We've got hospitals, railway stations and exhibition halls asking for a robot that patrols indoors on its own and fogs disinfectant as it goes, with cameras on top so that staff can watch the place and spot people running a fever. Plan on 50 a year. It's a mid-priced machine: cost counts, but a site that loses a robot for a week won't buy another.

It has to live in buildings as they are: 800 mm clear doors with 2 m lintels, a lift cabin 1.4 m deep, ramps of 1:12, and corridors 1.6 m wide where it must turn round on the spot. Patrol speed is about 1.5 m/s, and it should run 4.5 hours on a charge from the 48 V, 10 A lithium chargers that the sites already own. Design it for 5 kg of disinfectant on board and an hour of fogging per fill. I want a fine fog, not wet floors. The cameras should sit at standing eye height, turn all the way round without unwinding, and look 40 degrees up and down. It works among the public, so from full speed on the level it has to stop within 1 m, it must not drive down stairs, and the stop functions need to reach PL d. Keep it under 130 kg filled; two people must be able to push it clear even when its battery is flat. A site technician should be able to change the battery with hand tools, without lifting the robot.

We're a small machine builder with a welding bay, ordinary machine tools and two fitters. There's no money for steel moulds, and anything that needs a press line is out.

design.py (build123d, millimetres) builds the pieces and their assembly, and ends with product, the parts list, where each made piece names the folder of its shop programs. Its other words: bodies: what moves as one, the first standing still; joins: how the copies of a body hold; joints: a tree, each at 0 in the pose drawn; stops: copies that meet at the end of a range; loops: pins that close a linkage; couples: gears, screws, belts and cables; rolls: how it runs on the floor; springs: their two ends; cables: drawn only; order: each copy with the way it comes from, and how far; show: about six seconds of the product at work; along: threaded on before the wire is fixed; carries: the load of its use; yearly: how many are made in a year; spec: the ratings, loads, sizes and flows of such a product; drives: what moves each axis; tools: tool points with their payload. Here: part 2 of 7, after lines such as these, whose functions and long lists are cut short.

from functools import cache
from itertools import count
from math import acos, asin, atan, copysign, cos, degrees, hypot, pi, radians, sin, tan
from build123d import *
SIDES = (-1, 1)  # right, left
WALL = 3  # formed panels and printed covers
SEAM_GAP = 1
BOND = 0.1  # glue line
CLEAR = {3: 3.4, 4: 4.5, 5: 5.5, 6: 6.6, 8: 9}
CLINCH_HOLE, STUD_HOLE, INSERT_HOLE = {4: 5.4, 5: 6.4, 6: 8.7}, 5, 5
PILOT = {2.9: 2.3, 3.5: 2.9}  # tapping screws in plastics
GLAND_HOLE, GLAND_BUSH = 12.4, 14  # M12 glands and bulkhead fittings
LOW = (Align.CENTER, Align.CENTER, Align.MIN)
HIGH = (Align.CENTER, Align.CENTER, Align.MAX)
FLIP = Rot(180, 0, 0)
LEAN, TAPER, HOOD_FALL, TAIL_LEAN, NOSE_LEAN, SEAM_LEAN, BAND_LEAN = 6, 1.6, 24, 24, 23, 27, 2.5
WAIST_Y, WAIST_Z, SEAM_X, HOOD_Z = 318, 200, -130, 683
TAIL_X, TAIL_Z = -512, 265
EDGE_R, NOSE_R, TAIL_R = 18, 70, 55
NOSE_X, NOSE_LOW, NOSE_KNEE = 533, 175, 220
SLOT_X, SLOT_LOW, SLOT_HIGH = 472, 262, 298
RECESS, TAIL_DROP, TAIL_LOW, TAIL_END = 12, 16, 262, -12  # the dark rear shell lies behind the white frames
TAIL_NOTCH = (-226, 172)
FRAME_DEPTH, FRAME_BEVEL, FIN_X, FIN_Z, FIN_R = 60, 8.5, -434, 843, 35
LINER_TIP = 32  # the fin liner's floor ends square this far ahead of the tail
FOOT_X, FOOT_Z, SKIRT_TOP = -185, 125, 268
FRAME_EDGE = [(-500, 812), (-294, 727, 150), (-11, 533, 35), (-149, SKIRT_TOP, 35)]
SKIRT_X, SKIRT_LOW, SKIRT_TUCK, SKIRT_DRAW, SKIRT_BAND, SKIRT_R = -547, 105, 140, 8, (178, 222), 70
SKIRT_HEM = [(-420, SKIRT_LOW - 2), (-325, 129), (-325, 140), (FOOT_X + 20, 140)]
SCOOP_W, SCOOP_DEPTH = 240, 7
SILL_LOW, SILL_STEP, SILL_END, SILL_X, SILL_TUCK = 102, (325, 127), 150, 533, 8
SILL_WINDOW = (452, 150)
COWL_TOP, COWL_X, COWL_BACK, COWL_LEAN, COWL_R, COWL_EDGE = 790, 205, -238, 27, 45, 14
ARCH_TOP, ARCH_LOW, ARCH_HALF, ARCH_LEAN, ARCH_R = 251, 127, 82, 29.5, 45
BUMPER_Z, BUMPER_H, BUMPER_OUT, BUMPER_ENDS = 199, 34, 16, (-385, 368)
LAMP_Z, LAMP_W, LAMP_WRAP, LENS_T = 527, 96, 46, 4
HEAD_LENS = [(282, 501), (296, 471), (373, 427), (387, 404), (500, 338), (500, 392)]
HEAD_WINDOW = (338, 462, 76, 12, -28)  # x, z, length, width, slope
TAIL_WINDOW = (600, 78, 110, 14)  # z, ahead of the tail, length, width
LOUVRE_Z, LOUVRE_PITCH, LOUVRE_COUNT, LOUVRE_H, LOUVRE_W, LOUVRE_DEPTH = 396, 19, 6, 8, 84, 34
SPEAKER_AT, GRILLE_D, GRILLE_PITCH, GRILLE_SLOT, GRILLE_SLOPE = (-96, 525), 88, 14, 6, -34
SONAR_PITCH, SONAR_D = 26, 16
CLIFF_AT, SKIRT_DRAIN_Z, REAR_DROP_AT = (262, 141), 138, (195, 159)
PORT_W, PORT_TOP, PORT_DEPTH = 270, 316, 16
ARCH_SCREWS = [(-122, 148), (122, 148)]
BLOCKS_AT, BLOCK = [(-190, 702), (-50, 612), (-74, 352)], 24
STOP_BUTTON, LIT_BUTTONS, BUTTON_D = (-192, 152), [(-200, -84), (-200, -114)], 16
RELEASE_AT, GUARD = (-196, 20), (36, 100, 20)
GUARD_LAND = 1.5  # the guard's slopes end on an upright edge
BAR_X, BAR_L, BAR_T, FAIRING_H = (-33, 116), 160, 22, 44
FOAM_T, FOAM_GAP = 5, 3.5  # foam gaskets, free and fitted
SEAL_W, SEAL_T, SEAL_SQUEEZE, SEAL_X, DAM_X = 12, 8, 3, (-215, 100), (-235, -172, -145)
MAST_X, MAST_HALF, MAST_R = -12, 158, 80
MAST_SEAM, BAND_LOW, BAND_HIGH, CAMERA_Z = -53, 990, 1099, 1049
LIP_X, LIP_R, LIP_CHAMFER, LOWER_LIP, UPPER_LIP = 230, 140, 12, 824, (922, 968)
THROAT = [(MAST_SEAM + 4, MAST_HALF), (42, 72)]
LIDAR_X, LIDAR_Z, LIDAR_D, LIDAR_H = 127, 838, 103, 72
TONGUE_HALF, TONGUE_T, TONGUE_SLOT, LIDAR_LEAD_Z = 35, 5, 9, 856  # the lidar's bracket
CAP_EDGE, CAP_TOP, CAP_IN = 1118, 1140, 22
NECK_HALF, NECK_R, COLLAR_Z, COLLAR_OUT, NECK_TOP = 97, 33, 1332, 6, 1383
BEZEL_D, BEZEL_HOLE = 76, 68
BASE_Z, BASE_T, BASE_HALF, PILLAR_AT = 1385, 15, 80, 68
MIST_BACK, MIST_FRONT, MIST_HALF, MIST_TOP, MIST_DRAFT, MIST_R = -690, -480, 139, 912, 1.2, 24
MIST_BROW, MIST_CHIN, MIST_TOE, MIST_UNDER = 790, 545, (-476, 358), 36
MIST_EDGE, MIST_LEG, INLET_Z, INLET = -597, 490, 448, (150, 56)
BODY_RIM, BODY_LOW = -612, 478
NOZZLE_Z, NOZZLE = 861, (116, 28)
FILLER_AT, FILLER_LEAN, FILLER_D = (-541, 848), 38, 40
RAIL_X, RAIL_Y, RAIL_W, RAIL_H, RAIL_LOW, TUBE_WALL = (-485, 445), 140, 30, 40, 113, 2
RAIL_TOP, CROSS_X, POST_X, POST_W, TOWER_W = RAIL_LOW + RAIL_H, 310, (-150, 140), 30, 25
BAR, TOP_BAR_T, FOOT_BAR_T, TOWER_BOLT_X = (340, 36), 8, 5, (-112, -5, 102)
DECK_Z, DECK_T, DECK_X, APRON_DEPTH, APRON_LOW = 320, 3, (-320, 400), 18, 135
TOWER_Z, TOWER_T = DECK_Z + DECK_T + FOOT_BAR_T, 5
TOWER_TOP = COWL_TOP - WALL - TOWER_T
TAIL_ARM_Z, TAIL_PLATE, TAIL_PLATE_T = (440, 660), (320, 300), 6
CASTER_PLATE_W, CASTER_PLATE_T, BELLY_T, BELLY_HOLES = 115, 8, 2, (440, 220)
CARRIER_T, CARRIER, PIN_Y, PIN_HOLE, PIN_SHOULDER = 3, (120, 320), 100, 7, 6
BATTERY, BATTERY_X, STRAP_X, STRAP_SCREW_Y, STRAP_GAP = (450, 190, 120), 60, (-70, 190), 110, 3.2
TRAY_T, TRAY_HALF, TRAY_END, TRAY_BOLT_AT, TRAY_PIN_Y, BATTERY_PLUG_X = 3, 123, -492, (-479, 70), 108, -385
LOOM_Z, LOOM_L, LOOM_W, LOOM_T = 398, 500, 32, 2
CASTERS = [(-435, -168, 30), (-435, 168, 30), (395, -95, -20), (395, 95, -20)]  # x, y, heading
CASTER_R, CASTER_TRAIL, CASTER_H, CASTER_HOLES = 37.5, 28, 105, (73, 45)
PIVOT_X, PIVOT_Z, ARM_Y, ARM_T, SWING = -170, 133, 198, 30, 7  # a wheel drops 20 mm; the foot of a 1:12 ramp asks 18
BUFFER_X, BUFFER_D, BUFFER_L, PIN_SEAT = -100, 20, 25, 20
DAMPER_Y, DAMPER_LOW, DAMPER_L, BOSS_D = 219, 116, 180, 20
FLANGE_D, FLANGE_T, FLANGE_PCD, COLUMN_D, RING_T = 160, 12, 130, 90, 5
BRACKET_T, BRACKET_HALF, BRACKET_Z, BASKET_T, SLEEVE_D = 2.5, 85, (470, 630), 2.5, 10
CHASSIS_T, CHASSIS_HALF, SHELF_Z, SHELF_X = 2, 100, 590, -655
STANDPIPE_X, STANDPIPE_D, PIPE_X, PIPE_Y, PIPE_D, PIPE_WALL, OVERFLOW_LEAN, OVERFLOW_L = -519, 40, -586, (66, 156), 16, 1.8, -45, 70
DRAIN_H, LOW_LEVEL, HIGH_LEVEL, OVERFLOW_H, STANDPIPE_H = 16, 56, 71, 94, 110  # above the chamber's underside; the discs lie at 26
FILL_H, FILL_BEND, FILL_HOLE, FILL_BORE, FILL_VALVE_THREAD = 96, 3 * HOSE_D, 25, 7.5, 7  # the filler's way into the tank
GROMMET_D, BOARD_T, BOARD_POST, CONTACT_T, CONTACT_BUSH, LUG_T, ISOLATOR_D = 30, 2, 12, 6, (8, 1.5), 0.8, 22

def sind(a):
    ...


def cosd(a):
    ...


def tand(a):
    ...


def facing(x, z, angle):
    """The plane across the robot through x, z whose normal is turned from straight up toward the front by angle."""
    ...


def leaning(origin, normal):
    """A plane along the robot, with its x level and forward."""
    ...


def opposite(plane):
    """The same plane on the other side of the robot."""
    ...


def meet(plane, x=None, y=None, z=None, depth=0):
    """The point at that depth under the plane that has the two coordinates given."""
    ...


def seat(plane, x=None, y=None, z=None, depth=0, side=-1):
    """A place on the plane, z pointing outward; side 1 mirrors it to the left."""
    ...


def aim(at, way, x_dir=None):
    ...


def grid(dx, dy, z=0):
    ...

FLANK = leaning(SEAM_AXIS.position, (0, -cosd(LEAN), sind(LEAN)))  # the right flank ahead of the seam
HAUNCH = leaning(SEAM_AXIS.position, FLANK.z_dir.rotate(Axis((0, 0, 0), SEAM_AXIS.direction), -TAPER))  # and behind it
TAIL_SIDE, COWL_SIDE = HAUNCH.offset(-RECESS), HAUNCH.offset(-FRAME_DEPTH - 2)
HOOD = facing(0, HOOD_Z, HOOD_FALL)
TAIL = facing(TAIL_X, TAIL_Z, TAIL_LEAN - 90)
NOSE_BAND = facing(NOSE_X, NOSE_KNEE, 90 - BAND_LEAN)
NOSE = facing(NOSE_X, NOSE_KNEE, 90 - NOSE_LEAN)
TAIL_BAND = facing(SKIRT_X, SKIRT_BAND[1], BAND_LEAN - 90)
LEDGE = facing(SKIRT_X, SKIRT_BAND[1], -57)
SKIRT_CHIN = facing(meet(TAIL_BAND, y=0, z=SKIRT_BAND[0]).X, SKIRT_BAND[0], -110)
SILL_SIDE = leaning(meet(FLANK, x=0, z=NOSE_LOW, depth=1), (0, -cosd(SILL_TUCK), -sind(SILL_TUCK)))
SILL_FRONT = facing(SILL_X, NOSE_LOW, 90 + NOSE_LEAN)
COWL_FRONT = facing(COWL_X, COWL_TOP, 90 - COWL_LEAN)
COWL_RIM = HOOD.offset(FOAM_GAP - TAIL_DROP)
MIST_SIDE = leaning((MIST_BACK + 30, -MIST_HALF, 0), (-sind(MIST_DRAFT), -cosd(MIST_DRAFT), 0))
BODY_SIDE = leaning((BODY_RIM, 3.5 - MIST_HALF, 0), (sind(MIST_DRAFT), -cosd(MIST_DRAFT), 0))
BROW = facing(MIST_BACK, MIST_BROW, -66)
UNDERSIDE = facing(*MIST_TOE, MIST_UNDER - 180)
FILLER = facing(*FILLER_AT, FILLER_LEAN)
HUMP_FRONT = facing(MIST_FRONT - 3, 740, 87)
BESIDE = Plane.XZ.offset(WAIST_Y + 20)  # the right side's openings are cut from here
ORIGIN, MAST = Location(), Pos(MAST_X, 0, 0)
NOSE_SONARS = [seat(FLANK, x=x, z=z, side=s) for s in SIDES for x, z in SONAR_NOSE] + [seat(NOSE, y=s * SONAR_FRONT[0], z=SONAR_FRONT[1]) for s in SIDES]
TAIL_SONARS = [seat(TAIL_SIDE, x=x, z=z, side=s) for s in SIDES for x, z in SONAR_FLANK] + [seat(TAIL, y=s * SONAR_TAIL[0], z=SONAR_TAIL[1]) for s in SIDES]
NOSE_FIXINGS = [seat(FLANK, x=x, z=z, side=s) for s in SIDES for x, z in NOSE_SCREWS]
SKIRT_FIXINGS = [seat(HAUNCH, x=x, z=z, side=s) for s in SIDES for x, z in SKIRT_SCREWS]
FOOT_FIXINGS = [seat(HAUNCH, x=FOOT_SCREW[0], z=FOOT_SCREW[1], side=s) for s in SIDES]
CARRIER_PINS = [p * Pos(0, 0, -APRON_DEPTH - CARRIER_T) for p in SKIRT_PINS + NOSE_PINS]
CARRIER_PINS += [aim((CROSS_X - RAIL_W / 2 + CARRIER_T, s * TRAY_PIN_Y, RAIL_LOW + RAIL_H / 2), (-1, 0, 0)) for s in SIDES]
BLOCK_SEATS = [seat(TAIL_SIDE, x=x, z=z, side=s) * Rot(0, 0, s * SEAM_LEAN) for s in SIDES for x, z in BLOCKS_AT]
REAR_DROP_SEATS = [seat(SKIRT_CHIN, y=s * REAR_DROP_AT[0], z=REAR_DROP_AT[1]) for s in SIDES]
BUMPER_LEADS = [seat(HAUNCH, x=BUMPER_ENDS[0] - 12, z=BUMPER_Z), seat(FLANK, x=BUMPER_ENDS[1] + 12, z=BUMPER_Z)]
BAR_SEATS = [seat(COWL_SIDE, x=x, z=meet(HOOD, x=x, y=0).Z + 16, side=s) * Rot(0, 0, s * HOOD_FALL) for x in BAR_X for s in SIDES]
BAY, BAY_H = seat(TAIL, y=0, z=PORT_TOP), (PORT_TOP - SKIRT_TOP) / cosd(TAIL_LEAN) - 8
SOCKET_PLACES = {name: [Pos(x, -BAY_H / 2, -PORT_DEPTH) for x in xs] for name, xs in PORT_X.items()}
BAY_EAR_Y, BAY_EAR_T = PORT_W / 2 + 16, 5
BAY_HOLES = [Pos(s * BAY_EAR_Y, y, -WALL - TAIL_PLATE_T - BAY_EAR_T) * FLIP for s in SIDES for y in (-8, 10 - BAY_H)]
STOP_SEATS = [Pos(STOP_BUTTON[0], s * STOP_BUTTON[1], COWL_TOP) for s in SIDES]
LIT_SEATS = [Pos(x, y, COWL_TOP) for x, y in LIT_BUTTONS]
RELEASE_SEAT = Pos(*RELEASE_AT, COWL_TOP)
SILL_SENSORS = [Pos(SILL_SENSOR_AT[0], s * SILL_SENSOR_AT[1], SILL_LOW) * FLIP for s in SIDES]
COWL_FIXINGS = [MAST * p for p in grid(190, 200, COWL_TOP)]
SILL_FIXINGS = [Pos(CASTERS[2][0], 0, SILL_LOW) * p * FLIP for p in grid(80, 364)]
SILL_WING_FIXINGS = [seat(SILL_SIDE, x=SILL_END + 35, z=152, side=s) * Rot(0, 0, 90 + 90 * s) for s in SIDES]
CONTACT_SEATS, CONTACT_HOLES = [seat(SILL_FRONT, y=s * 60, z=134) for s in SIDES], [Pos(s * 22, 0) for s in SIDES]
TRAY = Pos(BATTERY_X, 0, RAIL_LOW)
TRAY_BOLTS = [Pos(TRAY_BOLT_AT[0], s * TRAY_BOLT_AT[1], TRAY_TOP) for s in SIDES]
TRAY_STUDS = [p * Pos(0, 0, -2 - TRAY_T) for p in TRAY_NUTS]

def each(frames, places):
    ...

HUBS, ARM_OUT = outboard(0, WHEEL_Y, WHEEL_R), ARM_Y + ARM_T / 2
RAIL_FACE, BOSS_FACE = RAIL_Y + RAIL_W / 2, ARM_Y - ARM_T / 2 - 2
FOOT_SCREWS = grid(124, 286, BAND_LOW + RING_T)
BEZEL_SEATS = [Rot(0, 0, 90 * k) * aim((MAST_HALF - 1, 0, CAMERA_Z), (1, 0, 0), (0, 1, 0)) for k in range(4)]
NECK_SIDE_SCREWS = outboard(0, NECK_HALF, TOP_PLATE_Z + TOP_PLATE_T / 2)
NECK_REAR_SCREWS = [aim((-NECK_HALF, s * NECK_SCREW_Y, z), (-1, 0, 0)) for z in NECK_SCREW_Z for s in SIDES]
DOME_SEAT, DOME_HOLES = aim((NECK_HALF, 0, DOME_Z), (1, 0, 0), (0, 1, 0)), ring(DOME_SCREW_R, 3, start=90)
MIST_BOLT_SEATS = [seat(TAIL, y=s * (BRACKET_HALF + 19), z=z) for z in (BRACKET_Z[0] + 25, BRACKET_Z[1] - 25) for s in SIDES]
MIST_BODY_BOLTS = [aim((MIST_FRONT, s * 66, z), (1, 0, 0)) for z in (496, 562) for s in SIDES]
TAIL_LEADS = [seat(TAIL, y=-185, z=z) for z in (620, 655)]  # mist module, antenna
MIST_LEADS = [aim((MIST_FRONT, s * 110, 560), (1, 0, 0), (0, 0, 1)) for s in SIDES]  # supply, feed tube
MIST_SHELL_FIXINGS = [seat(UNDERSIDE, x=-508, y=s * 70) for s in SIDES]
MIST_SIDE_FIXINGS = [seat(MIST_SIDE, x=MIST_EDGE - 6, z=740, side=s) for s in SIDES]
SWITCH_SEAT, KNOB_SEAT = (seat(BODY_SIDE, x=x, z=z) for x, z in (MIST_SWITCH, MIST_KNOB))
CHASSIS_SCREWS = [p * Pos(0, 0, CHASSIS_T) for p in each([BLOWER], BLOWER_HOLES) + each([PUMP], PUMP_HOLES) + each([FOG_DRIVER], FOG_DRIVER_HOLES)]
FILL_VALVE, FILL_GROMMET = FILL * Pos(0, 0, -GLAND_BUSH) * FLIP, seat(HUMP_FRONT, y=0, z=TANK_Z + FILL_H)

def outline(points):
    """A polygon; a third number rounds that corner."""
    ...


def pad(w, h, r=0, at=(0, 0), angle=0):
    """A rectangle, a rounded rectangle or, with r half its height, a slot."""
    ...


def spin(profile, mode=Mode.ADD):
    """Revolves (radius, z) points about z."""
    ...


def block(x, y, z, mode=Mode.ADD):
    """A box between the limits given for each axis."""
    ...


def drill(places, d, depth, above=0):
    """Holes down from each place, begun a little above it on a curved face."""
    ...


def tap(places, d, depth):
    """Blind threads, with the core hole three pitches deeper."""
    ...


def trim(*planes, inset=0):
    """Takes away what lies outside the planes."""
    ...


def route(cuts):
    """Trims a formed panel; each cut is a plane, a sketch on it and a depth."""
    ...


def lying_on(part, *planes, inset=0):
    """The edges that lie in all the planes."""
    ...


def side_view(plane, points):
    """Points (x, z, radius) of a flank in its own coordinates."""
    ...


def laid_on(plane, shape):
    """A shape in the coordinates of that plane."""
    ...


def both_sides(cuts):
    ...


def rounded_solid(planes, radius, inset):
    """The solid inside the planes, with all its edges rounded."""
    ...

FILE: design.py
def tiers(rows, flank):
    """A U-shaped body through rows of (z, x of its closed end, x of its open end, depth under the flank, corner radius)."""
    with BuildPart() as body:
        sections = []
        for z, closed, opened, depth, r in rows:
            near, far = (meet(flank, x=x, z=z, depth=depth).Y for x in (closed, opened))
            sections.append(Plane.XY.offset(z) * outline([(opened, far), (closed, near, r), (closed, -near, r), (opened, -far)]))
        loft(sections, ruled=True)
    return body.part


def level(z, way=1):
    return Plane((0, 0, z), x_dir=(1, 0, 0), z_dir=(0, 0, way))


def across(x, way=1):
    return facing(x, 0, 90 * way)


def disc(d, at=(0, 0)):
    with BuildSketch() as sketch:
        with Locations(at):
            Circle(d / 2)
    return sketch.sketch


def fold(base, a, b, angle, t, leg=0, radius=None):
    """Bends a flange onto the edge a-b of a sheet that lies left of it on base, with an inside radius of one thickness if none is given.
    Gives the flange's plane: x runs from b to a, y along the leg."""
    a, b, up = base.from_local_coords(a), base.from_local_coords(b), base.z_dir
    along = (b - a).normalized()
    turn = along * (-1 if angle > 0 else 1)
    centre = b + up * (t + (radius or t) if angle > 0 else -(radius or t))
    swing = lambda v: v.rotate(Axis((0, 0, 0), turn), abs(angle))
    revolve(Face(Wire.make_polygon([a, b, b + up * t, a + up * t])), Axis(centre, turn), abs(angle))
    plane = Plane(centre + swing(b - centre), x_dir=-along, z_dir=swing(up))
    if leg:
        extrude(plane * pad((b - a).length, leg, at=((b - a).length / 2, leg / 2)), t)
    return plane


def flat_xy(plane, point):
    return tuple(plane.to_local_coords(Vector(point)))[:2]


# Body panels, in the robot's own coordinates unless they are laid on a plane

def seam_x(z):
    return SEAM_X + (z - WAIST_Z) * tand(SEAM_LEAN)


def arch_points(grow=0, low=ARCH_LOW):
    half = ARCH_HALF + grow * tand(45 - ARCH_LEAN / 2)
    spread = half + (ARCH_TOP + grow - low) * tand(ARCH_LEAN)
    return [(-spread, low), (-half, ARCH_TOP + grow, ARCH_R + grow), (half, ARCH_TOP + grow, ARCH_R + grow), (spread, low)]


@cache
def nose_body(inset):
    knee, top = NOSE_KNEE - inset * tand((NOSE_LEAN + BAND_LEAN) / 2), 900
    rows = [(z, meet(face, y=0, z=z, depth=inset).X, -230 + z * tand(5), inset, NOSE_R - inset) for z, face in ((NOSE_LOW - 25, NOSE_BAND), (knee, NOSE_BAND), (top, NOSE))]
    with BuildPart() as body:
        add(tiers(rows, FLANK))
        trim(HOOD, inset=inset)
        fillet(ShapeList(lying_on(body, HOOD, inset=inset)).sort_by(Axis.X)[1:], EDGE_R - inset)
    return body.part


@cache
def nose_cuts():
    """Cuts from above, and from both sides."""
    low = NOSE_LOW - 30
    seam_z = (HOOD_Z - seam_x(0) * tand(HOOD_FALL)) / (1 + tand(SEAM_LEAN) * tand(HOOD_FALL))
    x0, x1 = seam_x(seam_z) + 5, 322
    y0, y1 = (-meet(COWL_SIDE, x=x, z=meet(HOOD, x=x, y=0, depth=WALL).Z).Y + 2 for x in (x0, x1))
    x1 = meet(COWL_FRONT, y=0, z=meet(HOOD, x=x1, y=0, depth=WALL).Z).X + 8
    whole = lambda half: outline([*half, *[(p[0], -p[1], *p[2:]) for p in half[::-1]]])
    above = [(level(COWL_TOP), whole([(-260, 300), (x0, 300)]), COWL_TOP - seam_z + 14), (level(COWL_TOP), whole([(x0 - 20, y0), (x1, y1, COWL_R + 5)]), 280)]
    toe = seam_x(160) + 15 + SEAM_GAP
    behind = [(-260, low), (toe, low), (toe, 160), (seam_x(194) + SEAM_GAP, 194), (seam_x(720) + SEAM_GAP, 720), (-260, 720)]
    x, z, length, width, slope = HEAD_WINDOW
    shapes = [outline(behind), outline(arch_points(0, low)), pad(length, width, width / 2, (x, z), slope)]
    return above, both_sides([(BESIDE, shape, 190) for shape in shapes])


def probe_holes(places):
    drill([p * Pos(s * SONAR_PITCH / 2, 0) for p in places for s in SIDES], SONAR_D, WALL + 2, 2)


def make_front_shell():
    """Nose, hood and front flanks in one vacuum forming."""
    with BuildPart() as part:
        add(nose_body(0))
        add(nose_body(WALL), mode=Mode.SUBTRACT)
        trim(level(NOSE_LOW, -1), across(seam_x(NOSE_LOW) - 8, -1))
        for cuts in nose_cuts():
            route(cuts)
        block((SLOT_X, NOSE_X + 10), (-400, 400), (SLOT_LOW, SLOT_HIGH), Mode.SUBTRACT)  # the low scanner looks out here
        probe_holes(NOSE_SONARS)
        drill(NOSE_FIXINGS, CLEAR[4], WALL + 2, 2)
        drill(BUMPER_LEADS[1:], 6, WALL + 2, 2)
    return part.part


@cache
def tail_body(inset):
    top, sides = HOOD.offset(-TAIL_DROP), (TAIL_SIDE, opposite(TAIL_SIDE))
    with BuildPart() as body:
        Box(3000, 3000, 3000)
        trim(TAIL, top, *sides, inset=inset)
        trim(level(TAIL_LOW - 20, -1), facing(TAIL_END + 10, 700, 85))
        fillet([e for side in sides for e in lying_on(body, TAIL, side, inset=inset)], TAIL_R - inset)
        fillet(ShapeList(lying_on(body, top, inset=inset)).sort_by(Axis.X)[:-1], 12 - inset)
    return body.part


def ahead_of_tail(z, by):
    return meet(TAIL, y=0, z=z).X + by


@cache
def tail_cuts():
    """Cuts from above, from behind and from both sides."""
    x, half = TAIL_NOTCH
    above = [(level(COWL_TOP), outline([(TAIL_END + 30, half), (x, half, 12), (x, -half, 12), (TAIL_END + 30, -half)]), 160)]
    port = [(across(TAIL_X - 10, -1), pad(PORT_W, 100, 8, (0, PORT_TOP - 50)), 50)]
    z, ahead, length, width = TAIL_WINDOW
    window = pad(length, width, width / 2, (ahead_of_tail(z, ahead), z), 90 - TAIL_LEAN)
    return above, port, both_sides([(BESIDE, window, 190)])


def tail_slots():
    """Speaker grille and corner louvres of the right side: two ends, width and depth of each."""
    centre, slots = seat(TAIL_SIDE, x=SPEAKER_AT[0], z=SPEAKER_AT[1]) * Rot(0, 0, GRILLE_SLOPE), []
    for k in range(6):
        v = (k - 2.5) * GRILLE_PITCH
        u = ((GRILLE_D / 2) ** 2 - v ** 2) ** 0.5 - GRILLE_SLOT / 2
        slots.append((*[(centre * Pos(s * u, v)).position for s in SIDES], GRILLE_SLOT, 12))
    for z in (LOUVRE_Z + k * LOUVRE_PITCH for k in range(LOUVRE_COUNT)):
        slots.append((*[meet(TAIL_SIDE, x=ahead_of_tail(z, by), z=z) for by in (LOUVRE_W, 10)], LOUVRE_H, LOUVRE_DEPTH))
    return slots


def slot_cuts():
    cuts, way = [], BESIDE.z_dir
    for a, b, width, depth in tail_slots():
        along = (b - a) - way * way.dot(b - a)
        cuts.append((Plane((a + b) / 2 + way * 12, x_dir=along, z_dir=way), pad(along.length + width, width, width / 2), depth + 12))
    return both_sides(cuts)


def make_rear_shell():
    """The dark tail with its louvres, speaker grilles and socket bay."""
    with BuildPart() as part:
        add(tail_body(0))
        add(tail_body(WALL), mode=Mode.SUBTRACT)
        trim(level(TAIL_LOW, -1), across(TAIL_END))
        for cuts in (*tail_cuts(), slot_cuts()):
            route(cuts)
        probe_holes(TAIL_SONARS)
        drill(BLOCK_SEATS, CLEAR[3], WALL + 2, 2)
        drill(MIST_BOLT_SEATS, SLEEVE_D + 0.5, WALL + 2, 2)
        drill(TAIL_LEADS, GLAND_HOLE, WALL + 2, 2)
    return part.part


def frame_opening(grow=0):
    """The side frame's opening round the dark flank, as a sketch on the haunch."""
    with BuildSketch() as sketch:
        add(outline(side_view(HAUNCH, [*FRAME_EDGE, (FRAME_EDGE[0][0], SKIRT_TOP)])))
        if grow:
            offset(amount=grow, kind=Kind.INTERSECTION)
    return sketch.sketch


@cache
def frame_body(inset):
    back = Plane(meet(HAUNCH, x=FIN_X, z=FIN_Z), z_dir=(-cosd(3), -sind(3), 0))
    crown, under = level(FIN_Z), HAUNCH.offset(-FRAME_DEPTH - 15).reverse()
    mitre = inset * tand(22.5)
    with BuildPart() as body:
        Box(3000, 3000, 3000)
        trim(HAUNCH, HOOD, crown, back, inset=inset)
        trim(under, across(200), level(60, -1))
        fillet(lying_on(body, crown, back, inset=inset), FIN_R - inset)
        fillet(lying_on(body, crown, HOOD, inset=inset), 100 - inset)
        fillet([e for e in lying_on(body, HAUNCH, inset=inset) if e.center().Z > 100 and e.center().X < 190], EDGE_R - inset)
        loft([HAUNCH.offset(2 - inset) * frame_opening(FRAME_BEVEL + mitre + 2), HAUNCH.offset(-FRAME_BEVEL - inset) * frame_opening(mitre)], mode=Mode.SUBTRACT)
        bevel = [f for f in body.faces() if abs(f.normal_at().get_angle(HAUNCH.z_dir) - 45) < 1 and abs(HAUNCH.to_local_coords(f.center()).Z + inset + FRAME_BEVEL / 2) < 1]
        fillet([e for f in bevel for e in lying_on(f, HAUNCH, inset=inset)], 10 - inset)
    return body.part


def frame_trim():
    """All that the router takes from the side frame, as one sketch on the haunch."""
    heel = arch_points(SEAM_GAP, FOOT_Z)[0][0]
    edge = [*FRAME_EDGE, (FOOT_X, SKIRT_TOP), (FOOT_X, FOOT_Z), (heel, FOOT_Z), (seam_x(160) + 14, 160), (seam_x(190), 190, 10), (seam_x(720), 720)]
    return outline(side_view(HAUNCH, [*edge, (260, 720), (260, 20), (FRAME_EDGE[0][0], 20)]))


def make_right_frame():
    """Tail fin, rail and pillar in one vacuum forming."""
    with BuildPart() as part:
        add(frame_body(0))
        add(frame_body(WALL), mode=Mode.SUBTRACT)
        trim(HAUNCH.offset(-FRAME_DEPTH).reverse())
        route([(HAUNCH.offset(5), frame_trim(), FRAME_DEPTH + 10)])
        drill(FOOT_FIXINGS[:1], CLEAR[4], WALL + 2, 2)
    return laid_on(HAUNCH, part.part)


def mirrored(shape):
    with BuildPart() as part:
        add(shape)
        mirror(about=Plane.XZ, mode=Mode.REPLACE)
    return part.part


def make_left_frame():
    return mirrored(make_right_frame())


def make_right_fin_liner():
    """Closes the fin's underside and inner side."""
    with BuildPart() as part:
        add(frame_body(WALL + BOND))
        trim(HAUNCH.offset(-RECESS), HAUNCH.offset(-FRAME_DEPTH).reverse(), across(COWL_BACK - 2))
        extrude(HAUNCH * frame_opening(), -FRAME_DEPTH - 5, mode=Mode.SUBTRACT)
        extrude(HAUNCH * outline(side_view(HAUNCH, [(x, z + 3) for x, z, *r in FRAME_EDGE[:2]] + [(-230, 690), (-230, 900), (-500, 900)])), 2.5 - FRAME_DEPTH, mode=Mode.SUBTRACT)
        trim(level(600, -1))
        add(tail_body(-0.8), mode=Mode.SUBTRACT)
        with Locations(seat(TAIL, y=0, z=FRAME_EDGE[1][1], depth=LINER_TIP)):
            Box(2 * WAIST_Y, TAIL_R, TAIL_R, align=HIGH, mode=Mode.SUBTRACT)
    return part.part


def make_left_fin_liner():
    return mirrored(make_right_fin_liner())


def make_frame_block():
    # Bonded inside a side frame and screwed from inside the rear shell
    with BuildPart() as part:
        extrude(pad(BLOCK, BLOCK, 4), RECESS - WALL - BOND)
        drill([Pos(0, 0, RECESS)], PILOT[2.9], RECESS)
    return part.part


def make_pin_socket():
    # Bonded inside the nose and the skirt; a carrier's pin enters it and bears on it
    height = APRON_DEPTH + CARRIER_T - PIN_SHOULDER - WALL - BOND
    with BuildPart() as part:
        extrude(pad(BLOCK, BLOCK, 4), height)
        drill([Pos(0, 0, height)], PIN_HOLE, 10)
    return part.part


@cache
def skirt_body(inset):
    tuck, shoulder = SKIRT_CHIN, SKIRT_TOP - 8
    rows = []
    for z, shift, face, depth, r in ((2 * SKIRT_LOW - SKIRT_TUCK, 0, tuck, 2 * SKIRT_DRAW, SKIRT_R), (SKIRT_TUCK, 0, tuck, 0, SKIRT_R), (SKIRT_BAND[0], 0.15, TAIL_BAND, 0, SKIRT_R), (SKIRT_BAND[1], -0.32, TAIL_BAND, 0, SKIRT_R),
                                     (shoulder, -0.45, LEDGE, 0, TAIL_R + 11), (SKIRT_TOP + 35, -0.45, LEDGE, 38, TAIL_R - 10)):
        z += shift * inset
        rows.append((z, meet(face, y=0, z=z, depth=inset).X, FOOT_X + 20, depth + inset, r - inset))
    mix = lambda a, b, t: [u + (v - u) * t for u, v in zip(a, b)]
    near = lambda k, s: mix(rows[k], rows[k + s], (5 - 0.4 * inset) / abs(rows[k + s][0] - rows[k][0]))
    rows[3:5] = [mix(mix(near(k, -1), rows[k], t), mix(rows[k], near(k, 1), t), t) for k in (3, 4) for t in (0, 0.25, 0.5, 0.75, 1)]  # both creases are rounded
    mitre = inset * tand(22.5)
    scoop = lambda depth, grow: LEDGE.offset(-depth - inset) * pad(SCOOP_W + 2 * grow, 120 + 2 * grow, 10 + grow, (0, 76))
    with BuildPart() as body:
        add(tiers(rows, HAUNCH))
        r = 8 - inset
        brim = [scoop(r * (1 - cosd(a)), SCOOP_DEPTH + mitre + r * (tand(22.5) - sind(a))) for a in (12, 23, 34, 45)]
        loft([scoop(-0.2, SCOOP_DEPTH + mitre + r * tand(22.5) + 1), *brim, scoop(SCOOP_DEPTH, mitre)], ruled=True, mode=Mode.SUBTRACT)
    return body.part


@cache
def cliff_seats():
    """Where the two floor sensors look out of the skirt's corners."""
    point, normal = min(skirt_body(0).find_intersection_points(Axis((-800, -CLIFF_AT[0], CLIFF_AT[1] + 12), (1, 0, 0))), key=lambda hit: hit[0].X)
    right = leaning(point, normal)
    return [right.location, opposite(right).location]


def make_skirt():
    with BuildPart() as part:
        add(skirt_body(0))
        add(skirt_body(WALL), mode=Mode.SUBTRACT)
        trim(level(SKIRT_LOW, -1), level(SKIRT_TOP), across(FOOT_X - SEAM_GAP))
        extrude(Plane.XZ * outline([*SKIRT_HEM, (SKIRT_HEM[-1][0], 60), (SKIRT_HEM[0][0], 60)]), 400, both=True, mode=Mode.SUBTRACT)
        drill(SKIRT_FIXINGS, CLEAR[4], WALL + 2, 2)
        drill(cliff_seats(), 8, WALL + 2, 2)
        drill([BUMPER_LEADS[0], seat(SKIRT_CHIN, y=0, z=SKIRT_DRAIN_Z)], 6, WALL + 2, 2)
        for p in REAR_DROP_SEATS:  # the rear drop sensors look out here
            extrude(p * Pos(0, 0, 2) * pad(24, 12, 6), -WALL - 4, mode=Mode.SUBTRACT)
    return part.part


@cache
def sill_body(inset):
    sides, floor = (SILL_SIDE, opposite(SILL_SIDE)), level(SILL_LOW, -1)
    with BuildPart() as body:
        Box(3000, 3000, 3000)
        trim(SILL_FRONT, floor, *sides, inset=inset)
        trim(level(NOSE_LOW + 15), facing(SILL_END - 8, SILL_LOW, -96))
        fillet([e for side in sides for e in lying_on(body, SILL_FRONT, side, inset=inset)], NOSE_R - inset)
        fillet(ShapeList(lying_on(body, floor, inset=inset)).sort_by(Axis.X)[1:], 10 - inset)
    return body.part


def sill_window():
    x, half = SILL_WINDOW
    return level(SILL_LOW - 5, -1), outline([(SILL_STEP[0] - 30, half), (x, half, 12), (x, -half, 12), (SILL_STEP[0] - 30, -half)]), 15


def make_sill():
    """The dark pan under the nose."""
    with BuildPart() as part:
        add(sill_body(0))
        add(sill_body(WALL), mode=Mode.SUBTRACT)
        trim(level(NOSE_LOW - 0.6), across(SILL_END, -1))
        block((0, SILL_STEP[0]), (-400, 400), (0, SILL_STEP[1]), Mode.SUBTRACT)
        route([sill_window()])
        drill(SILL_FIXINGS, CLEAR[4], WALL + 2, 2)
        drill(SILL_WING_FIXINGS, CLEAR[3], WALL + 2, 2)
        drill(each(CONTACT_SEATS, CONTACT_HOLES), CONTACT_BUSH[0] + 0.2, WALL + 2, 2)
        drill(SILL_SENSORS, 8, WALL + 2, 2)
    return part.part


def make_sill_block():
    # A wedge that is bonded to the deck's apron and takes the screw of the sill's wing
    with BuildPart() as part:
        extrude(Plane.XY.offset(-WALL) * pad(BLOCK, BLOCK, 4), -20)
        trim(Plane(SILL_WING_FIXINGS[0].inverse() * FLANK.offset(BOND - APRON_DEPTH).location).reverse())
        drill([ORIGIN], PILOT[2.9], 20)
    return part.part


@cache
def cowl_body(inset):
    sides, top = (COWL_SIDE, opposite(COWL_SIDE)), level(COWL_TOP)
    back = facing(COWL_BACK, COWL_TOP - 20, -60)
    with BuildPart() as body:
        Box(3000, 3000, 3000)
        trim(COWL_FRONT, back, top, *sides, inset=inset)
        trim(HOOD.offset(-TAIL_DROP - 30).reverse())
        fillet([e for side in sides for e in lying_on(body, COWL_FRONT, side, inset=inset)], COWL_R - inset)
        fillet([e for side in sides for e in lying_on(body, back, side, inset=inset)], COWL_EDGE + 4 - inset)
        fillet(lying_on(body, top, inset=inset), COWL_EDGE - inset)
    return body.part


def cowl_window():
    return facing(MAST_X, COWL_TOP, HOOD_FALL).offset(50), disc(FLANGE_D + 8), 100


def make_cowl():
    with BuildPart() as part:
        add(cowl_body(0))
        add(cowl_body(WALL), mode=Mode.SUBTRACT)
        trim(COWL_RIM.reverse())
        route([cowl_window()])
        drill(COWL_FIXINGS, CLEAR[4], WALL + 2, 2)
        drill([*STOP_SEATS, *LIT_SEATS, RELEASE_SEAT], BUTTON_D + 0.5, WALL + 2, 2)
        drill(BAR_SEATS, 6, WALL + 2, 2)
    return laid_on(HOOD, part.part)


def make_release_guard():
    """Keeps a hand that leans on the cowl off the brake release's button."""
    length, width, height = GUARD
    with BuildPart() as part:
        extrude(pad(length, width, 6), GUARD_LAND)
        loft([Plane.XY.offset(GUARD_LAND) * pad(length, width, 6), Plane.XY.offset(height) * pad(length - 4, 40, 6)])
        drill([Pos(0, 0, height)], 26, height)
    return part.part


def make_bar_fairing():
    """Fills the angle behind a red light bar; about the bar's seat."""
    front, low = -BAR_L / 2 - 1, -12
    with BuildPart() as part:
        extrude(outline([(front, low), (front, low + FAIRING_H, 6), (front - FAIRING_H / tand(HOOD_FALL), low, 2)]), BAR_T)
    return part.part


# What runs off the mast and the cowl follows the seals' tops forward onto the hood, and a dam turns the rest out over the flanks

def beside_cowl(x, depth, out):
    """The point of the right side that lies so deep under the hood's plane, and so far out from the cowl."""
    return meet(COWL_SIDE, x=x, z=meet(HOOD, x=x, y=0, depth=depth).Z, depth=-out)


def make_hood_seal():
    """Stuck round the cowl; the hood's edge comes down on it."""
    with BuildPart() as part:
        add(cowl_body(-SEAL_W))
        add(cowl_body(-BOND), mode=Mode.SUBTRACT)
        trim(HOOD.offset(SEAL_SQUEEZE - WALL), HOOD.offset(SEAL_SQUEEZE - WALL - SEAL_T).reverse(), across(SEAL_X[1], -1))
    return part.part


def frame_seals():
    """Their places under the side frames' upper edges, and their length."""
    rear, front = (beside_cowl(x, WALL + BOND, SEAL_W / 2 - SEAL_SQUEEZE) for x in (SEAL_X[0], SEAL_X[1] - 4))
    right = Plane((rear + front) / 2, x_dir=front - rear, z_dir=-HOOD.z_dir)
    return [right.location, opposite(right).location], round((front - rear).length)


def make_frame_seal():
    with BuildPart() as part:
        extrude(pad(frame_seals()[1], SEAL_W), SEAL_T)
    return part.part


def make_cowl_seal():
    """The dam on the rear shell's top, under the cowl's rim; built on that top."""
    top, (back, turn, end), half = HOOD.offset(-TAIL_DROP), DAM_X, SEAL_W / 2
    at = lambda x, y, r=0: (*flat_xy(top, meet(top, x=x, y=y)), r)
    rim = lambda x: beside_cowl(x, TAIL_DROP, -WALL / 2).Y
    edge = meet(TAIL_SIDE, x=end, z=meet(top, x=end, y=0).Z).Y + 14
    right = [at(back - half, rim(back) - half, 22), at(turn - half, rim(turn) - half, 4), at(end - half, edge), at(end + half, edge), at(turn + 2, rim(turn) + half, 12), at(back + half, rim(back) + half, 10)]
    with BuildPart() as part:
        extrude(outline([*right, *[(-x, y, r) for x, y, r in right[::-1]]]), FOAM_T)
    return part.part


def make_mast_seal():
    """Stuck on the cowl; the mast's flange stretches it."""
    return sleeve(FLANGE_D - 4, FLANGE_D + 50, 0, FOAM_T)


def make_arch_cover():
    """Built on the flank: x along it, z outward."""
    shape = lambda grow, low=ARCH_LOW: outline([(x, (z - ARCH_LOW) / cosd(LEAN), *r) for x, z, *r in arch_points(grow, low)])
    with BuildPart() as part:
        extrude(Plane.XY.offset(-WALL) * shape(-1.5), WALL + 1)
        loft([Plane.XY.offset(1) * shape(-1.5), Plane.XY.offset(10) * shape(-7)])
        loft([Plane.XY.offset(11) * shape(-19, ARCH_LOW - 5), Plane.XY.offset(0.5) * shape(-29, ARCH_LOW - 5)], mode=Mode.SUBTRACT)
        extrude(pad(170, 8, 4, (0, 14)), 3)  # bead along the lower edge
        holes = [Pos(x, (z - ARCH_LOW) / cosd(LEAN), 1) for x, z in ARCH_SCREWS]
        drill(holes, CLEAR[4], 5)
        drill(holes, 10, 0, 12)
    return part.part


def make_right_tail_lens():
    top = [(x - 4, z - 5) for x, z, *r in FRAME_EDGE[:3]]
    with BuildPart() as part:
        add(tail_body(-LENS_T))
        add(tail_body(-BOND), mode=Mode.SUBTRACT)
        extrude(HAUNCH * outline(side_view(HAUNCH, [*top, (0, LAMP_Z), (-500, LAMP_Z)])), -RECESS - LAMP_WRAP, mode=Mode.INTERSECT)
        trim(TAIL.offset(-LAMP_W * cosd(TAIL_LEAN)).reverse())
    return part.part


def make_left_tail_lens():
    return mirrored(make_right_tail_lens())


def make_right_head_lens():
    with BuildPart() as part:
        add(nose_body(-2))
        add(nose_body(-BOND), mode=Mode.SUBTRACT)
        extrude(FLANK.offset(5) * outline(side_view(FLANK, HEAD_LENS)), -150, mode=Mode.INTERSECT)
    return part.part


def make_left_head_lens():
    return mirrored(make_right_head_lens())

def make_socket_bay():
    """Built on the tail at the bay's upper edge: x across, z outward. It is screwed to the tail plate, and stays when the shell comes off."""
    high = BAY_H
    with BuildPart() as part:
        extrude(Plane.XY.offset(-WALL - BOND) * pad(PORT_W + 10, high + 12, 8, (0, 6 - high / 2)), -2)
        extrude(Plane.XY.offset(-WALL - BOND) * pad(PORT_W + 4, high + 2, 8, (0, 1 - high / 2)), WALL - PORT_DEPTH - 2.5 + BOND)
        extrude(Plane.XY.offset(-WALL - TAIL_PLATE_T) * pad(2 * BAY_EAR_Y + 16, high + 2, 4, (0, 1 - high / 2)), -BAY_EAR_T)
        drill(BAY_HOLES, CLEAR[4], BAY_EAR_T)
        extrude(pad(PORT_W - 2, high - 3, 7, (0, 0.5 - high / 2)), -PORT_DEPTH, mode=Mode.SUBTRACT)
        for name, places in SOCKET_PLACES.items():
            drill(places, (ISOLATOR_D if name == "Isolator" else BUTTON_D) + 0.3, 5)
    return part.part


def bumper(band, flank, corner, end, way):
    """A contact strip round one end of the body, with a channel in its back."""
    row = lambda dz, out: (BUMPER_Z + dz, meet(band, y=0, z=BUMPER_Z + dz, depth=-out).X, end - way * 20, -out, corner + out)
    half = BUMPER_H / 2
    with BuildPart() as part:
        add(tiers([row(-half, BUMPER_OUT - 7), row(3 - half, BUMPER_OUT - 2), row(9 - half, BUMPER_OUT), row(half - 9, BUMPER_OUT), row(half - 3, BUMPER_OUT - 2), row(half, BUMPER_OUT - 7)], flank))
        add(tiers([row(-half - 1, BOND), row(-9, BOND), row(-7, 9), row(7, 9), row(9, BOND), row(half + 1, BOND)], flank), mode=Mode.SUBTRACT)
        trim(across(end, -way))
    return part.part


def make_front_bumper():
    return bumper(NOSE_BAND, FLANK, NOSE_R, BUMPER_ENDS[1], 1)


def make_rear_bumper():
    return bumper(TAIL_BAND, HAUNCH, SKIRT_R, BUMPER_ENDS[0], -1)


# Mast covers, about the mast's axis at the floor

def square(half, r):
    return pad(2 * half, 2 * half, r)


@cache
def foot_body(inset):
    """The mast's foot, with two lips round the lidar."""
    low, high = COWL_TOP + 0.5 - inset, BAND_LOW + inset
    half, tip, mitre = MAST_HALF - inset, LIP_X - MAST_X - inset, inset * tand(22.5)
    lip = lambda z, back=0: Plane.XY.offset(z) * outline([(-70, half - back), (tip - back, half - back, LIP_R - inset - back), (tip - back, back - half, LIP_R - inset - back), (-70, back - half)])
    (x0, y0), (x1, y1) = THROAT
    c = LIP_CHAMFER
    with BuildPart() as body:
        extrude(Plane.XY.offset(low) * square(half, MAST_R - inset), high - low)
        throat = [(x0 - MAST_X - 1.4 * inset - 10, y0 + 10), (x1 - MAST_X - inset, y1 - mitre, 20)]
        extrude(Plane.XY.offset(LOWER_LIP - c - mitre) * outline([*throat, *[(p[0], -p[1], *p[2:]) for p in throat[::-1]], (300, -y0 - 10), (300, y0 + 10)]), UPPER_LIP[0] - LOWER_LIP + 2 * (c + mitre), mode=Mode.SUBTRACT)
        loft([lip(low), lip(LOWER_LIP - c - mitre), lip(LOWER_LIP - inset, c - inset + mitre)], ruled=True)
        loft([lip(UPPER_LIP[0] + inset, c - inset + mitre), lip(UPPER_LIP[0] + c + mitre), lip(UPPER_LIP[1] - c - mitre), lip(UPPER_LIP[1] - inset, 2 * c)], ruled=True)
        with Locations((LIDAR_X - MAST_X, 0, LOWER_LIP - inset)):
            Cone(LIDAR_D / 2 + 18 - inset, LIDAR_D / 2 + 2 - inset, LIDAR_Z - 0.5 - LOWER_LIP - inset * 0.7, align=LOW)
    return body.part


def tongue(root, grow=0):
    """The corners of the lidar's bracket, seen from above."""
    mid, half = LIDAR_X - MAST_X, TONGUE_HALF + grow
    return [(root, -half), (mid + 35 + grow, -half), (mid + 49 + grow, -12), (mid + 49 + grow, 12), (mid + 35 + grow, half), (root, half)]


def foot_half(way):
    with BuildPart() as part:
        add(foot_body(0))
        add(foot_body(WALL), mode=Mode.SUBTRACT)
        for place in FOOT_SCREWS:  # lugs under the ring plate
            at = place.position
            block((at.X - 15, at.X + 15), (at.Y * 0.95, at.Y / abs(at.Y) * (MAST_HALF - 1)), (BAND_LOW - 16, BAND_LOW))
        drill([p * Pos(0, 0, -RING_T) for p in FOOT_SCREWS], PILOT[3.5], 13)
        extrude(Plane.XY.offset(LIDAR_Z) * outline(tongue(COLUMN_D / 2, 1)), -TONGUE_SLOT, mode=Mode.SUBTRACT)  # the cover slides on round the lidar and its bracket
        extrude(Plane.XY.offset(LIDAR_Z - 1) * pad(20, LIDAR_D + 3, at=(THROAT[1][0] - MAST_X, 0)), LIDAR_H + 3, mode=Mode.SUBTRACT)
        trim(across(MAST_SEAM - MAST_X + way * 0.2, -way))
    return part.part


def make_foot_front():
    return foot_half(1)


def make_foot_rear():
    return foot_half(-1)


def make_camera_band():
    """Black acrylic, bent hot round a form; the ends meet on the left side."""
    half = MAST_HALF - 1
    with BuildPart() as part:
        with BuildSketch(Plane.XY.offset(BAND_LOW)):
            add(square(half, MAST_R - 1))
            add(square(half - WALL, MAST_R - 1 - WALL), mode=Mode.SUBTRACT)
            add(pad(0.6, 20, at=(BEZEL_D / 2 + 20, half)), mode=Mode.SUBTRACT)
        extrude(amount=BAND_HIGH - BAND_LOW - 0.3)
        drill(BEZEL_SEATS, BEZEL_HOLE + 0.4, WALL + 1)
    return part.part


def make_lens_bezel():
    with BuildPart() as part:
        r = BEZEL_HOLE / 2
        spin([(12, -8), (22, -8), (r, -WALL), (r, BOND), (BEZEL_D / 2, BOND), (BEZEL_D / 2, 2), (r + 1, 4), (r - 2, 4), (21, -3), (19, -1), (15.2, -1), (15.2, -4), (12, -4)])
    return part.part


@cache
def neck_body(inset):
    mitre = inset * tand(22.5)
    tier = lambda z, back: Plane.XY.offset(z) * square(MAST_HALF - back, MAST_R - back)
    with BuildPart() as body:
        loft([tier(BAND_HIGH - inset, inset), tier(CAP_EDGE - mitre, inset), tier(CAP_TOP - inset, CAP_IN + mitre)], ruled=True)
        extrude(Plane.XY.offset(CAP_EDGE) * square(NECK_HALF - inset, NECK_R - inset), COLLAR_Z + 5 - CAP_EDGE)
        extrude(Plane.XY.offset(COLLAR_Z + inset) * square(NECK_HALF + COLLAR_OUT - inset, NECK_R + COLLAR_OUT - inset), NECK_TOP - COLLAR_Z - 2 * inset)
        fillet(body.edges().group_by(Axis.Z)[-1], 8 - inset)
    return body.part


def neck_half(way):
    with BuildPart() as part:
        add(neck_body(0))
        add(neck_body(WALL), mode=Mode.SUBTRACT)
        extrude(Plane.XY.offset(NECK_TOP) * square(BASE_HALF - 2, 8), -WALL, mode=Mode.SUBTRACT)
        drill(NECK_SIDE_SCREWS + NECK_REAR_SCREWS + [DOME_SEAT * p for p in DOME_HOLES], CLEAR[4], WALL + 1)
        drill([DOME_SEAT], 24, WALL + 1)
        trim(across(MAST_SEAM - MAST_X + way * 0.3, -way))
    return part.part


def make_neck_front():
    return neck_half(1)


def make_neck_rear():
    return neck_half(-1)


# Mist module's covers

@cache
def mist_body(inset):
    corner = Plane((MIST_BACK, 46 - MIST_HALF, 0), z_dir=(-cosd(33), -sind(33), 0))
    shoulder = Plane((MIST_EDGE, -MIST_HALF, MIST_TOP - 48), z_dir=(-0.04, -cosd(30), sind(30)))
    temple = Plane((MIST_BACK + 30, -MIST_HALF, MIST_BROW - 15), z_dir=(-0.72, -0.6, 0.35))
    sides = [MIST_SIDE, corner, shoulder, temple]
    planes = [across(MIST_BACK, -1), BROW, facing(MIST_EDGE, MIST_TOP, -3), facing(MIST_BACK, MIST_CHIN, -122), UNDERSIDE, across(MIST_FRONT + 70)]
    return rounded_solid([*planes, *sides, *map(opposite, sides)], MIST_R, inset)


@cache
def mist_cuts():
    """Cuts from behind, and from both sides."""
    back = across(MIST_BACK - 5, -1)
    behind = [(back, pad(*NOZZLE, NOZZLE[1] / 2, (0, NOZZLE_Z)), 60), (back, pad(*INLET, 10, (0, INLET_Z)), 170)]
    edge = [(MIST_EDGE, MIST_TOP + 20), (MIST_EDGE, MIST_LEG + 12, 75), (MIST_TOE[0] + 12, MIST_LEG - 3), (MIST_TOE[0] + 40, MIST_LEG - 3), (MIST_TOE[0] + 40, MIST_TOP + 20)]
    return behind, both_sides([(Plane.XZ.offset(MIST_HALF + 10), outline(edge), MIST_HALF + 10)])


def make_mist_shell():
    with BuildPart() as part:
        add(mist_body(0))
        add(mist_body(WALL), mode=Mode.SUBTRACT)
        trim(across(MIST_TOE[0]))
        for cuts in mist_cuts():
            route(cuts)
        drill(MIST_SHELL_FIXINGS + MIST_SIDE_FIXINGS, CLEAR[4], WALL + 2, 2)
    return part.part


@cache
def fogger_body(inset):
    """The dark body: a box with a sloping shoulder, a step, and a hump that carries the filler."""
    sides = lambda back: [BODY_SIDE.offset(-back), opposite(BODY_SIDE).offset(-back), across(BODY_RIM - 40, -1)]
    with BuildPart() as body:
        add(rounded_solid([across(MIST_FRONT), facing(MIST_FRONT, 725, 38), facing(MIST_FRONT, BODY_LOW - 20, 176), *sides(0)], 12, inset))
        add(rounded_solid([facing(-548, 778, 78), facing(-556, 815, 33), level(700, -1), *sides(3)], 14, inset))
        add(rounded_solid([HUMP_FRONT, FILLER, facing(MIST_EDGE, MIST_TOP - 22, 4), level(690, -1), *sides(70)], 20, inset))
    return body.part


def make_mist_body():
    with BuildPart() as part:
        add(fogger_body(0))
        add(fogger_body(WALL), mode=Mode.SUBTRACT)
        trim(across(BODY_RIM, -1), level(BODY_LOW, -1))
        route([filler_window(), *pipe_notches()])
        drill(MIST_BODY_BOLTS, SLEEVE_D + 0.5, WALL + 2, 2)
        drill([SWITCH_SEAT], BUTTON_D + 0.5, WALL + 2, 2)
        drill([KNOB_SEAT], 10.5, WALL + 2, 2)
        drill([p * Pos(0, 0, WALL) for p in CHASSIS_SCREWS[:2]], 10, WALL + 2, 2)
        drill(MIST_LEADS[:1], GLAND_HOLE, WALL + 2, 2)
        drill(MIST_LEADS[1:], 14, WALL + 2, 2)
        drill([FILL_GROMMET], FILL_HOLE, WALL + 2, 2)  # the fill hose leaves for the tank
        drill(MIST_SIDE_FIXINGS, 8, 3 * WALL)
    return part.part


def filler_window():
    return FILLER.offset(5), disc(FILLER_D + 2), 12


def pipe_notches():
    """In the left side, open to the rear, so that the chamber slides out with its pipes."""
    return both_sides([(Plane.XZ.offset(MIST_HALF + 10), pad(60, PIPE_D + 8, PIPE_D, (PIPE_X - 20, SHELF_Z + z + 2)), 25) for z in (DRAIN_H, OVERFLOW_H)])[2:]


# Frames

def box_tube(w, h, length):
    with BuildSketch() as section:
        RectangleRounded(w, h, TUBE_WALL + 1)
        RectangleRounded(w - 2 * TUBE_WALL, h - 2 * TUBE_WALL, 1, mode=Mode.SUBTRACT)
    extrude(Plane.YZ * section.sketch, length)


def make_rail():
    with BuildPart() as part:
        box_tube(RAIL_W, RAIL_H, RAIL_X[1] - RAIL_X[0])
        drill([aim((x - RAIL_X[0], RAIL_W / 2, 0), (0, 1, 0)) for x in (PIVOT_X, BUFFER_X)], BOSS_D, RAIL_W)
        drill([Pos(CASTERS[0][0] - RAIL_X[0], 0, RAIL_H / 2)], BOSS_D, RAIL_H)
        tips = [Pos(CASTERS[0][0] + s * CASTER_HOLES[0] / 2 - RAIL_X[0], 0, -RAIL_H / 2) * FLIP for s in SIDES]
        drill(tips, BOSS_D + 1, TUBE_WALL)  # clear of the rear casters' bolts
    return part.part


def make_cross_tube():
    with BuildPart() as part:
        box_tube(RAIL_W, RAIL_H, 2 * RAIL_Y - RAIL_W)
        drill([Pos(RAIL_Y - RAIL_W / 2, 0, RAIL_H / 2)], 5, RAIL_H)  # vent
        drill([aim((RAIL_Y - RAIL_W / 2 + s * TRAY_PIN_Y, RAIL_W / 2, 0), (0, 1, 0)) for s in SIDES], PIN_HOLE, TUBE_WALL)
    return part.part


BELLY_X = (CASTERS[0][0] + CASTER_PLATE_W / 2, CROSS_X)


def make_belly_plate():
    """Ties the rails together, and is the runner of the battery's tray."""
    length = BELLY_X[1] - BELLY_X[0]
    with BuildPart() as part:
        extrude(pad(length, 2 * RAIL_Y), BELLY_T)
        for k in (-1, 0, 1):
            extrude(pad(180, 180, 20, (220 * k, 0)), BELLY_T, mode=Mode.SUBTRACT)
        drill(grid(*BELLY_HOLES, BELLY_T), CLEAR[5], BELLY_T)  # tooling holes
    return part.part


def make_loom_rail():
    """A shelf along the tower's posts; the deck's cables are tied to its slots. Its top is z = 0."""
    t, half, top = LOOM_T, LOOM_L / 2, Plane.XY.offset(-LOOM_T)
    with BuildPart() as part:
        extrude(top * outline([(-half, 2 * t), (half, 2 * t), (half, LOOM_W, 4), (-half, LOOM_W, 4)]), t)
        fold(top, (-half, 2 * t), (half, 2 * t), -90, t, 16)
        for k in range(-4, 5):
            extrude(pad(10, 4, 2, (58 * k, 14)), -t, mode=Mode.SUBTRACT)
    return part.part


def make_base_post():
    with BuildPart() as part:
        box_tube(POST_W, POST_W, DECK_Z - TOP_BAR_T - RAIL_TOP)
        drill([aim((DAMPER_LOW + DAMPER_L - RAIL_TOP, POST_W / 2, 0), (0, 1, 0))], BOSS_D, POST_W)
    return part.part


def make_tower_post():
    with BuildPart() as part:
        box_tube(TOWER_W, TOWER_W, TOWER_TOP - TOWER_Z)
        drill([Pos((TOWER_TOP - TOWER_Z) / 2, 0, TOWER_W / 2)], 5, TOWER_W)  # vent
    return part.part


def tail_arm_start(z):
    return meet(TAIL, y=0, z=z, depth=WALL + TAIL_PLATE_T).X


def tail_arm(z):
    """From the tail plate, where it is mitred, forward to a rear post."""
    length = POST_X[0] - TOWER_W / 2 - tail_arm_start(z)
    with BuildPart() as part:
        box_tube(TOWER_W, TOWER_W, length)
        box_tube(TOWER_W, TOWER_W, -20)
        trim(facing(0, 0, TAIL_LEAN - 90))
        drill([Pos(length / 2, 0, TOWER_W / 2)], 5, TOWER_W)  # vent
    return part.part


def make_lower_tail_arm():
    return tail_arm(TAIL_ARM_Z[0])


def make_upper_tail_arm():
    return tail_arm(TAIL_ARM_Z[1])


def caster_plate(y, width):
    extrude(pad(CASTER_PLATE_W, width, 8), CASTER_PLATE_T)
    drill(each([Pos(0, s * y, CASTER_PLATE_T) for s in SIDES], grid(*CASTER_HOLES)), 8, CASTER_PLATE_T)


def make_rear_caster_plate():
    with BuildPart() as part:
        caster_plate(CASTERS[1][1], 410)
        extrude(pad(60, 210, 12), CASTER_PLATE_T, mode=Mode.SUBTRACT)
        drill([Pos(-CASTERS[0][0], 0, -CASTER_H - TRAY_T) * p for p in TRAY_BOLTS], 8, CASTER_PLATE_T)
    return part.part


def make_front_caster_plate():
    with BuildPart() as part:
        caster_plate(CASTERS[3][1], 390)
        extrude(pad(60, 90, 12), CASTER_PLATE_T, mode=Mode.SUBTRACT)
        drill([Pos(-CASTERS[2][0], 0, WALL - CASTER_H) * p for p in SILL_FIXINGS], 4, CASTER_PLATE_T)
    return part.part


def bar(t, d):
    with BuildPart() as part:
        extrude(pad(*BAR, 4, (sum(POST_X) / 2, 0)), t)
        drill([Pos(x, 0, t) for x in TOWER_BOLT_X], d, t)
    return part.part


def make_top_bar():
    return bar(TOP_BAR_T, 8)


def make_foot_bar():
    return bar(FOOT_BAR_T, CLEAR[8])


def weld_boss(length):
    """A shank that is welded through a tube, and a collar that stands out from it; the seating face is z = 0."""
    r = BOSS_D / 2 - 0.1
    spin([(0, 0), (12.5, 0), (13, -0.5), (13, -length), (r, -length), (r, -length - RAIL_W + 1), (r - 1, -length - RAIL_W), (0, -length - RAIL_W)])


def make_pivot_boss():
    with BuildPart() as part:
        weld_boss(BOSS_FACE - RAIL_FACE)
        spin([(0, 0), (8.5, 0), (8, -0.5), (8, -PIN_SEAT), (0, -PIN_SEAT)], Mode.SUBTRACT)
        tap([Pos(0, 0, -PIN_SEAT)], 8, 14)
    return part.part


def make_buffer_boss():
    with BuildPart() as part:
        weld_boss(BOSS_FACE - RAIL_FACE)
        tap([ORIGIN], 8, 16)
    return part.part


def make_damper_boss():
    with BuildPart() as part:
        weld_boss(ARM_OUT - RAIL_FACE)
        tap([ORIGIN], 8, 16)
    return part.part


def make_carrier_boss():
    """Welded upright through a rail; the bead fills the chamfer, and is dressed flush."""
    r = BOSS_D / 2 - 0.1
    with BuildPart() as part:
        spin([(0, 0), (r - TUBE_WALL, 0), (r, -TUBE_WALL), (r, 1 - RAIL_H), (r - 1, -RAIL_H), (0, -RAIL_H)])
        tap([ORIGIN], 8, 13)
    return part.part


def make_carrier_pin():
    """The nose, the skirt and the battery's tray each slide onto two of these."""
    shoulder, r = PIN_SHOULDER, PIN_HOLE / 2
    with BuildPart() as part:
        spin([(0, 0), (r - 0.1, 0), (r - 0.1, CARRIER_T), (6, CARRIER_T), (6, shoulder), (r - 0.5, shoulder), (r - 0.5, shoulder + 5), (1.5, shoulder + 9), (0, shoulder + 9)])
    return part.part


def make_battery_tray():
    """About the battery's middle. A lip and a tab stop the battery; the tail has a grip."""
    half, end, home = BATTERY[0] / 2, TRAY_END - BATTERY_X, TRAY.inverse()
    with BuildPart() as part:
        extrude(outline([(half, -TRAY_HALF), (half, TRAY_HALF), (end, TRAY_HALF, 10), (end, -TRAY_HALF, 10)]), TRAY_T)
        extrude(pad(170, 160, at=(-half - 85, 0)), TRAY_T, mode=Mode.SUBTRACT)
        extrude(pad(110, 32, 16, (end + 44, 0), 90), TRAY_T, mode=Mode.SUBTRACT)
        fold(Plane.XY, (half, -TRAY_HALF), (half, TRAY_HALF), 90, TRAY_T, 28)
        fold(Plane.XY, (-half, 60), (-half, -60), 90, TRAY_T, 20)
        drill([home * p * Pos(0, 0, PIN_SHOULDER + 1 + TRAY_T) for p in CARRIER_PINS[4:]], PIN_HOLE, TRAY_T)
        drill([home * p * FLIP for p in TRAY_STUDS], STUD_HOLE, TRAY_T)
        drill([home * p for p in TRAY_BOLTS], CLEAR[8], TRAY_T)
    return part.part
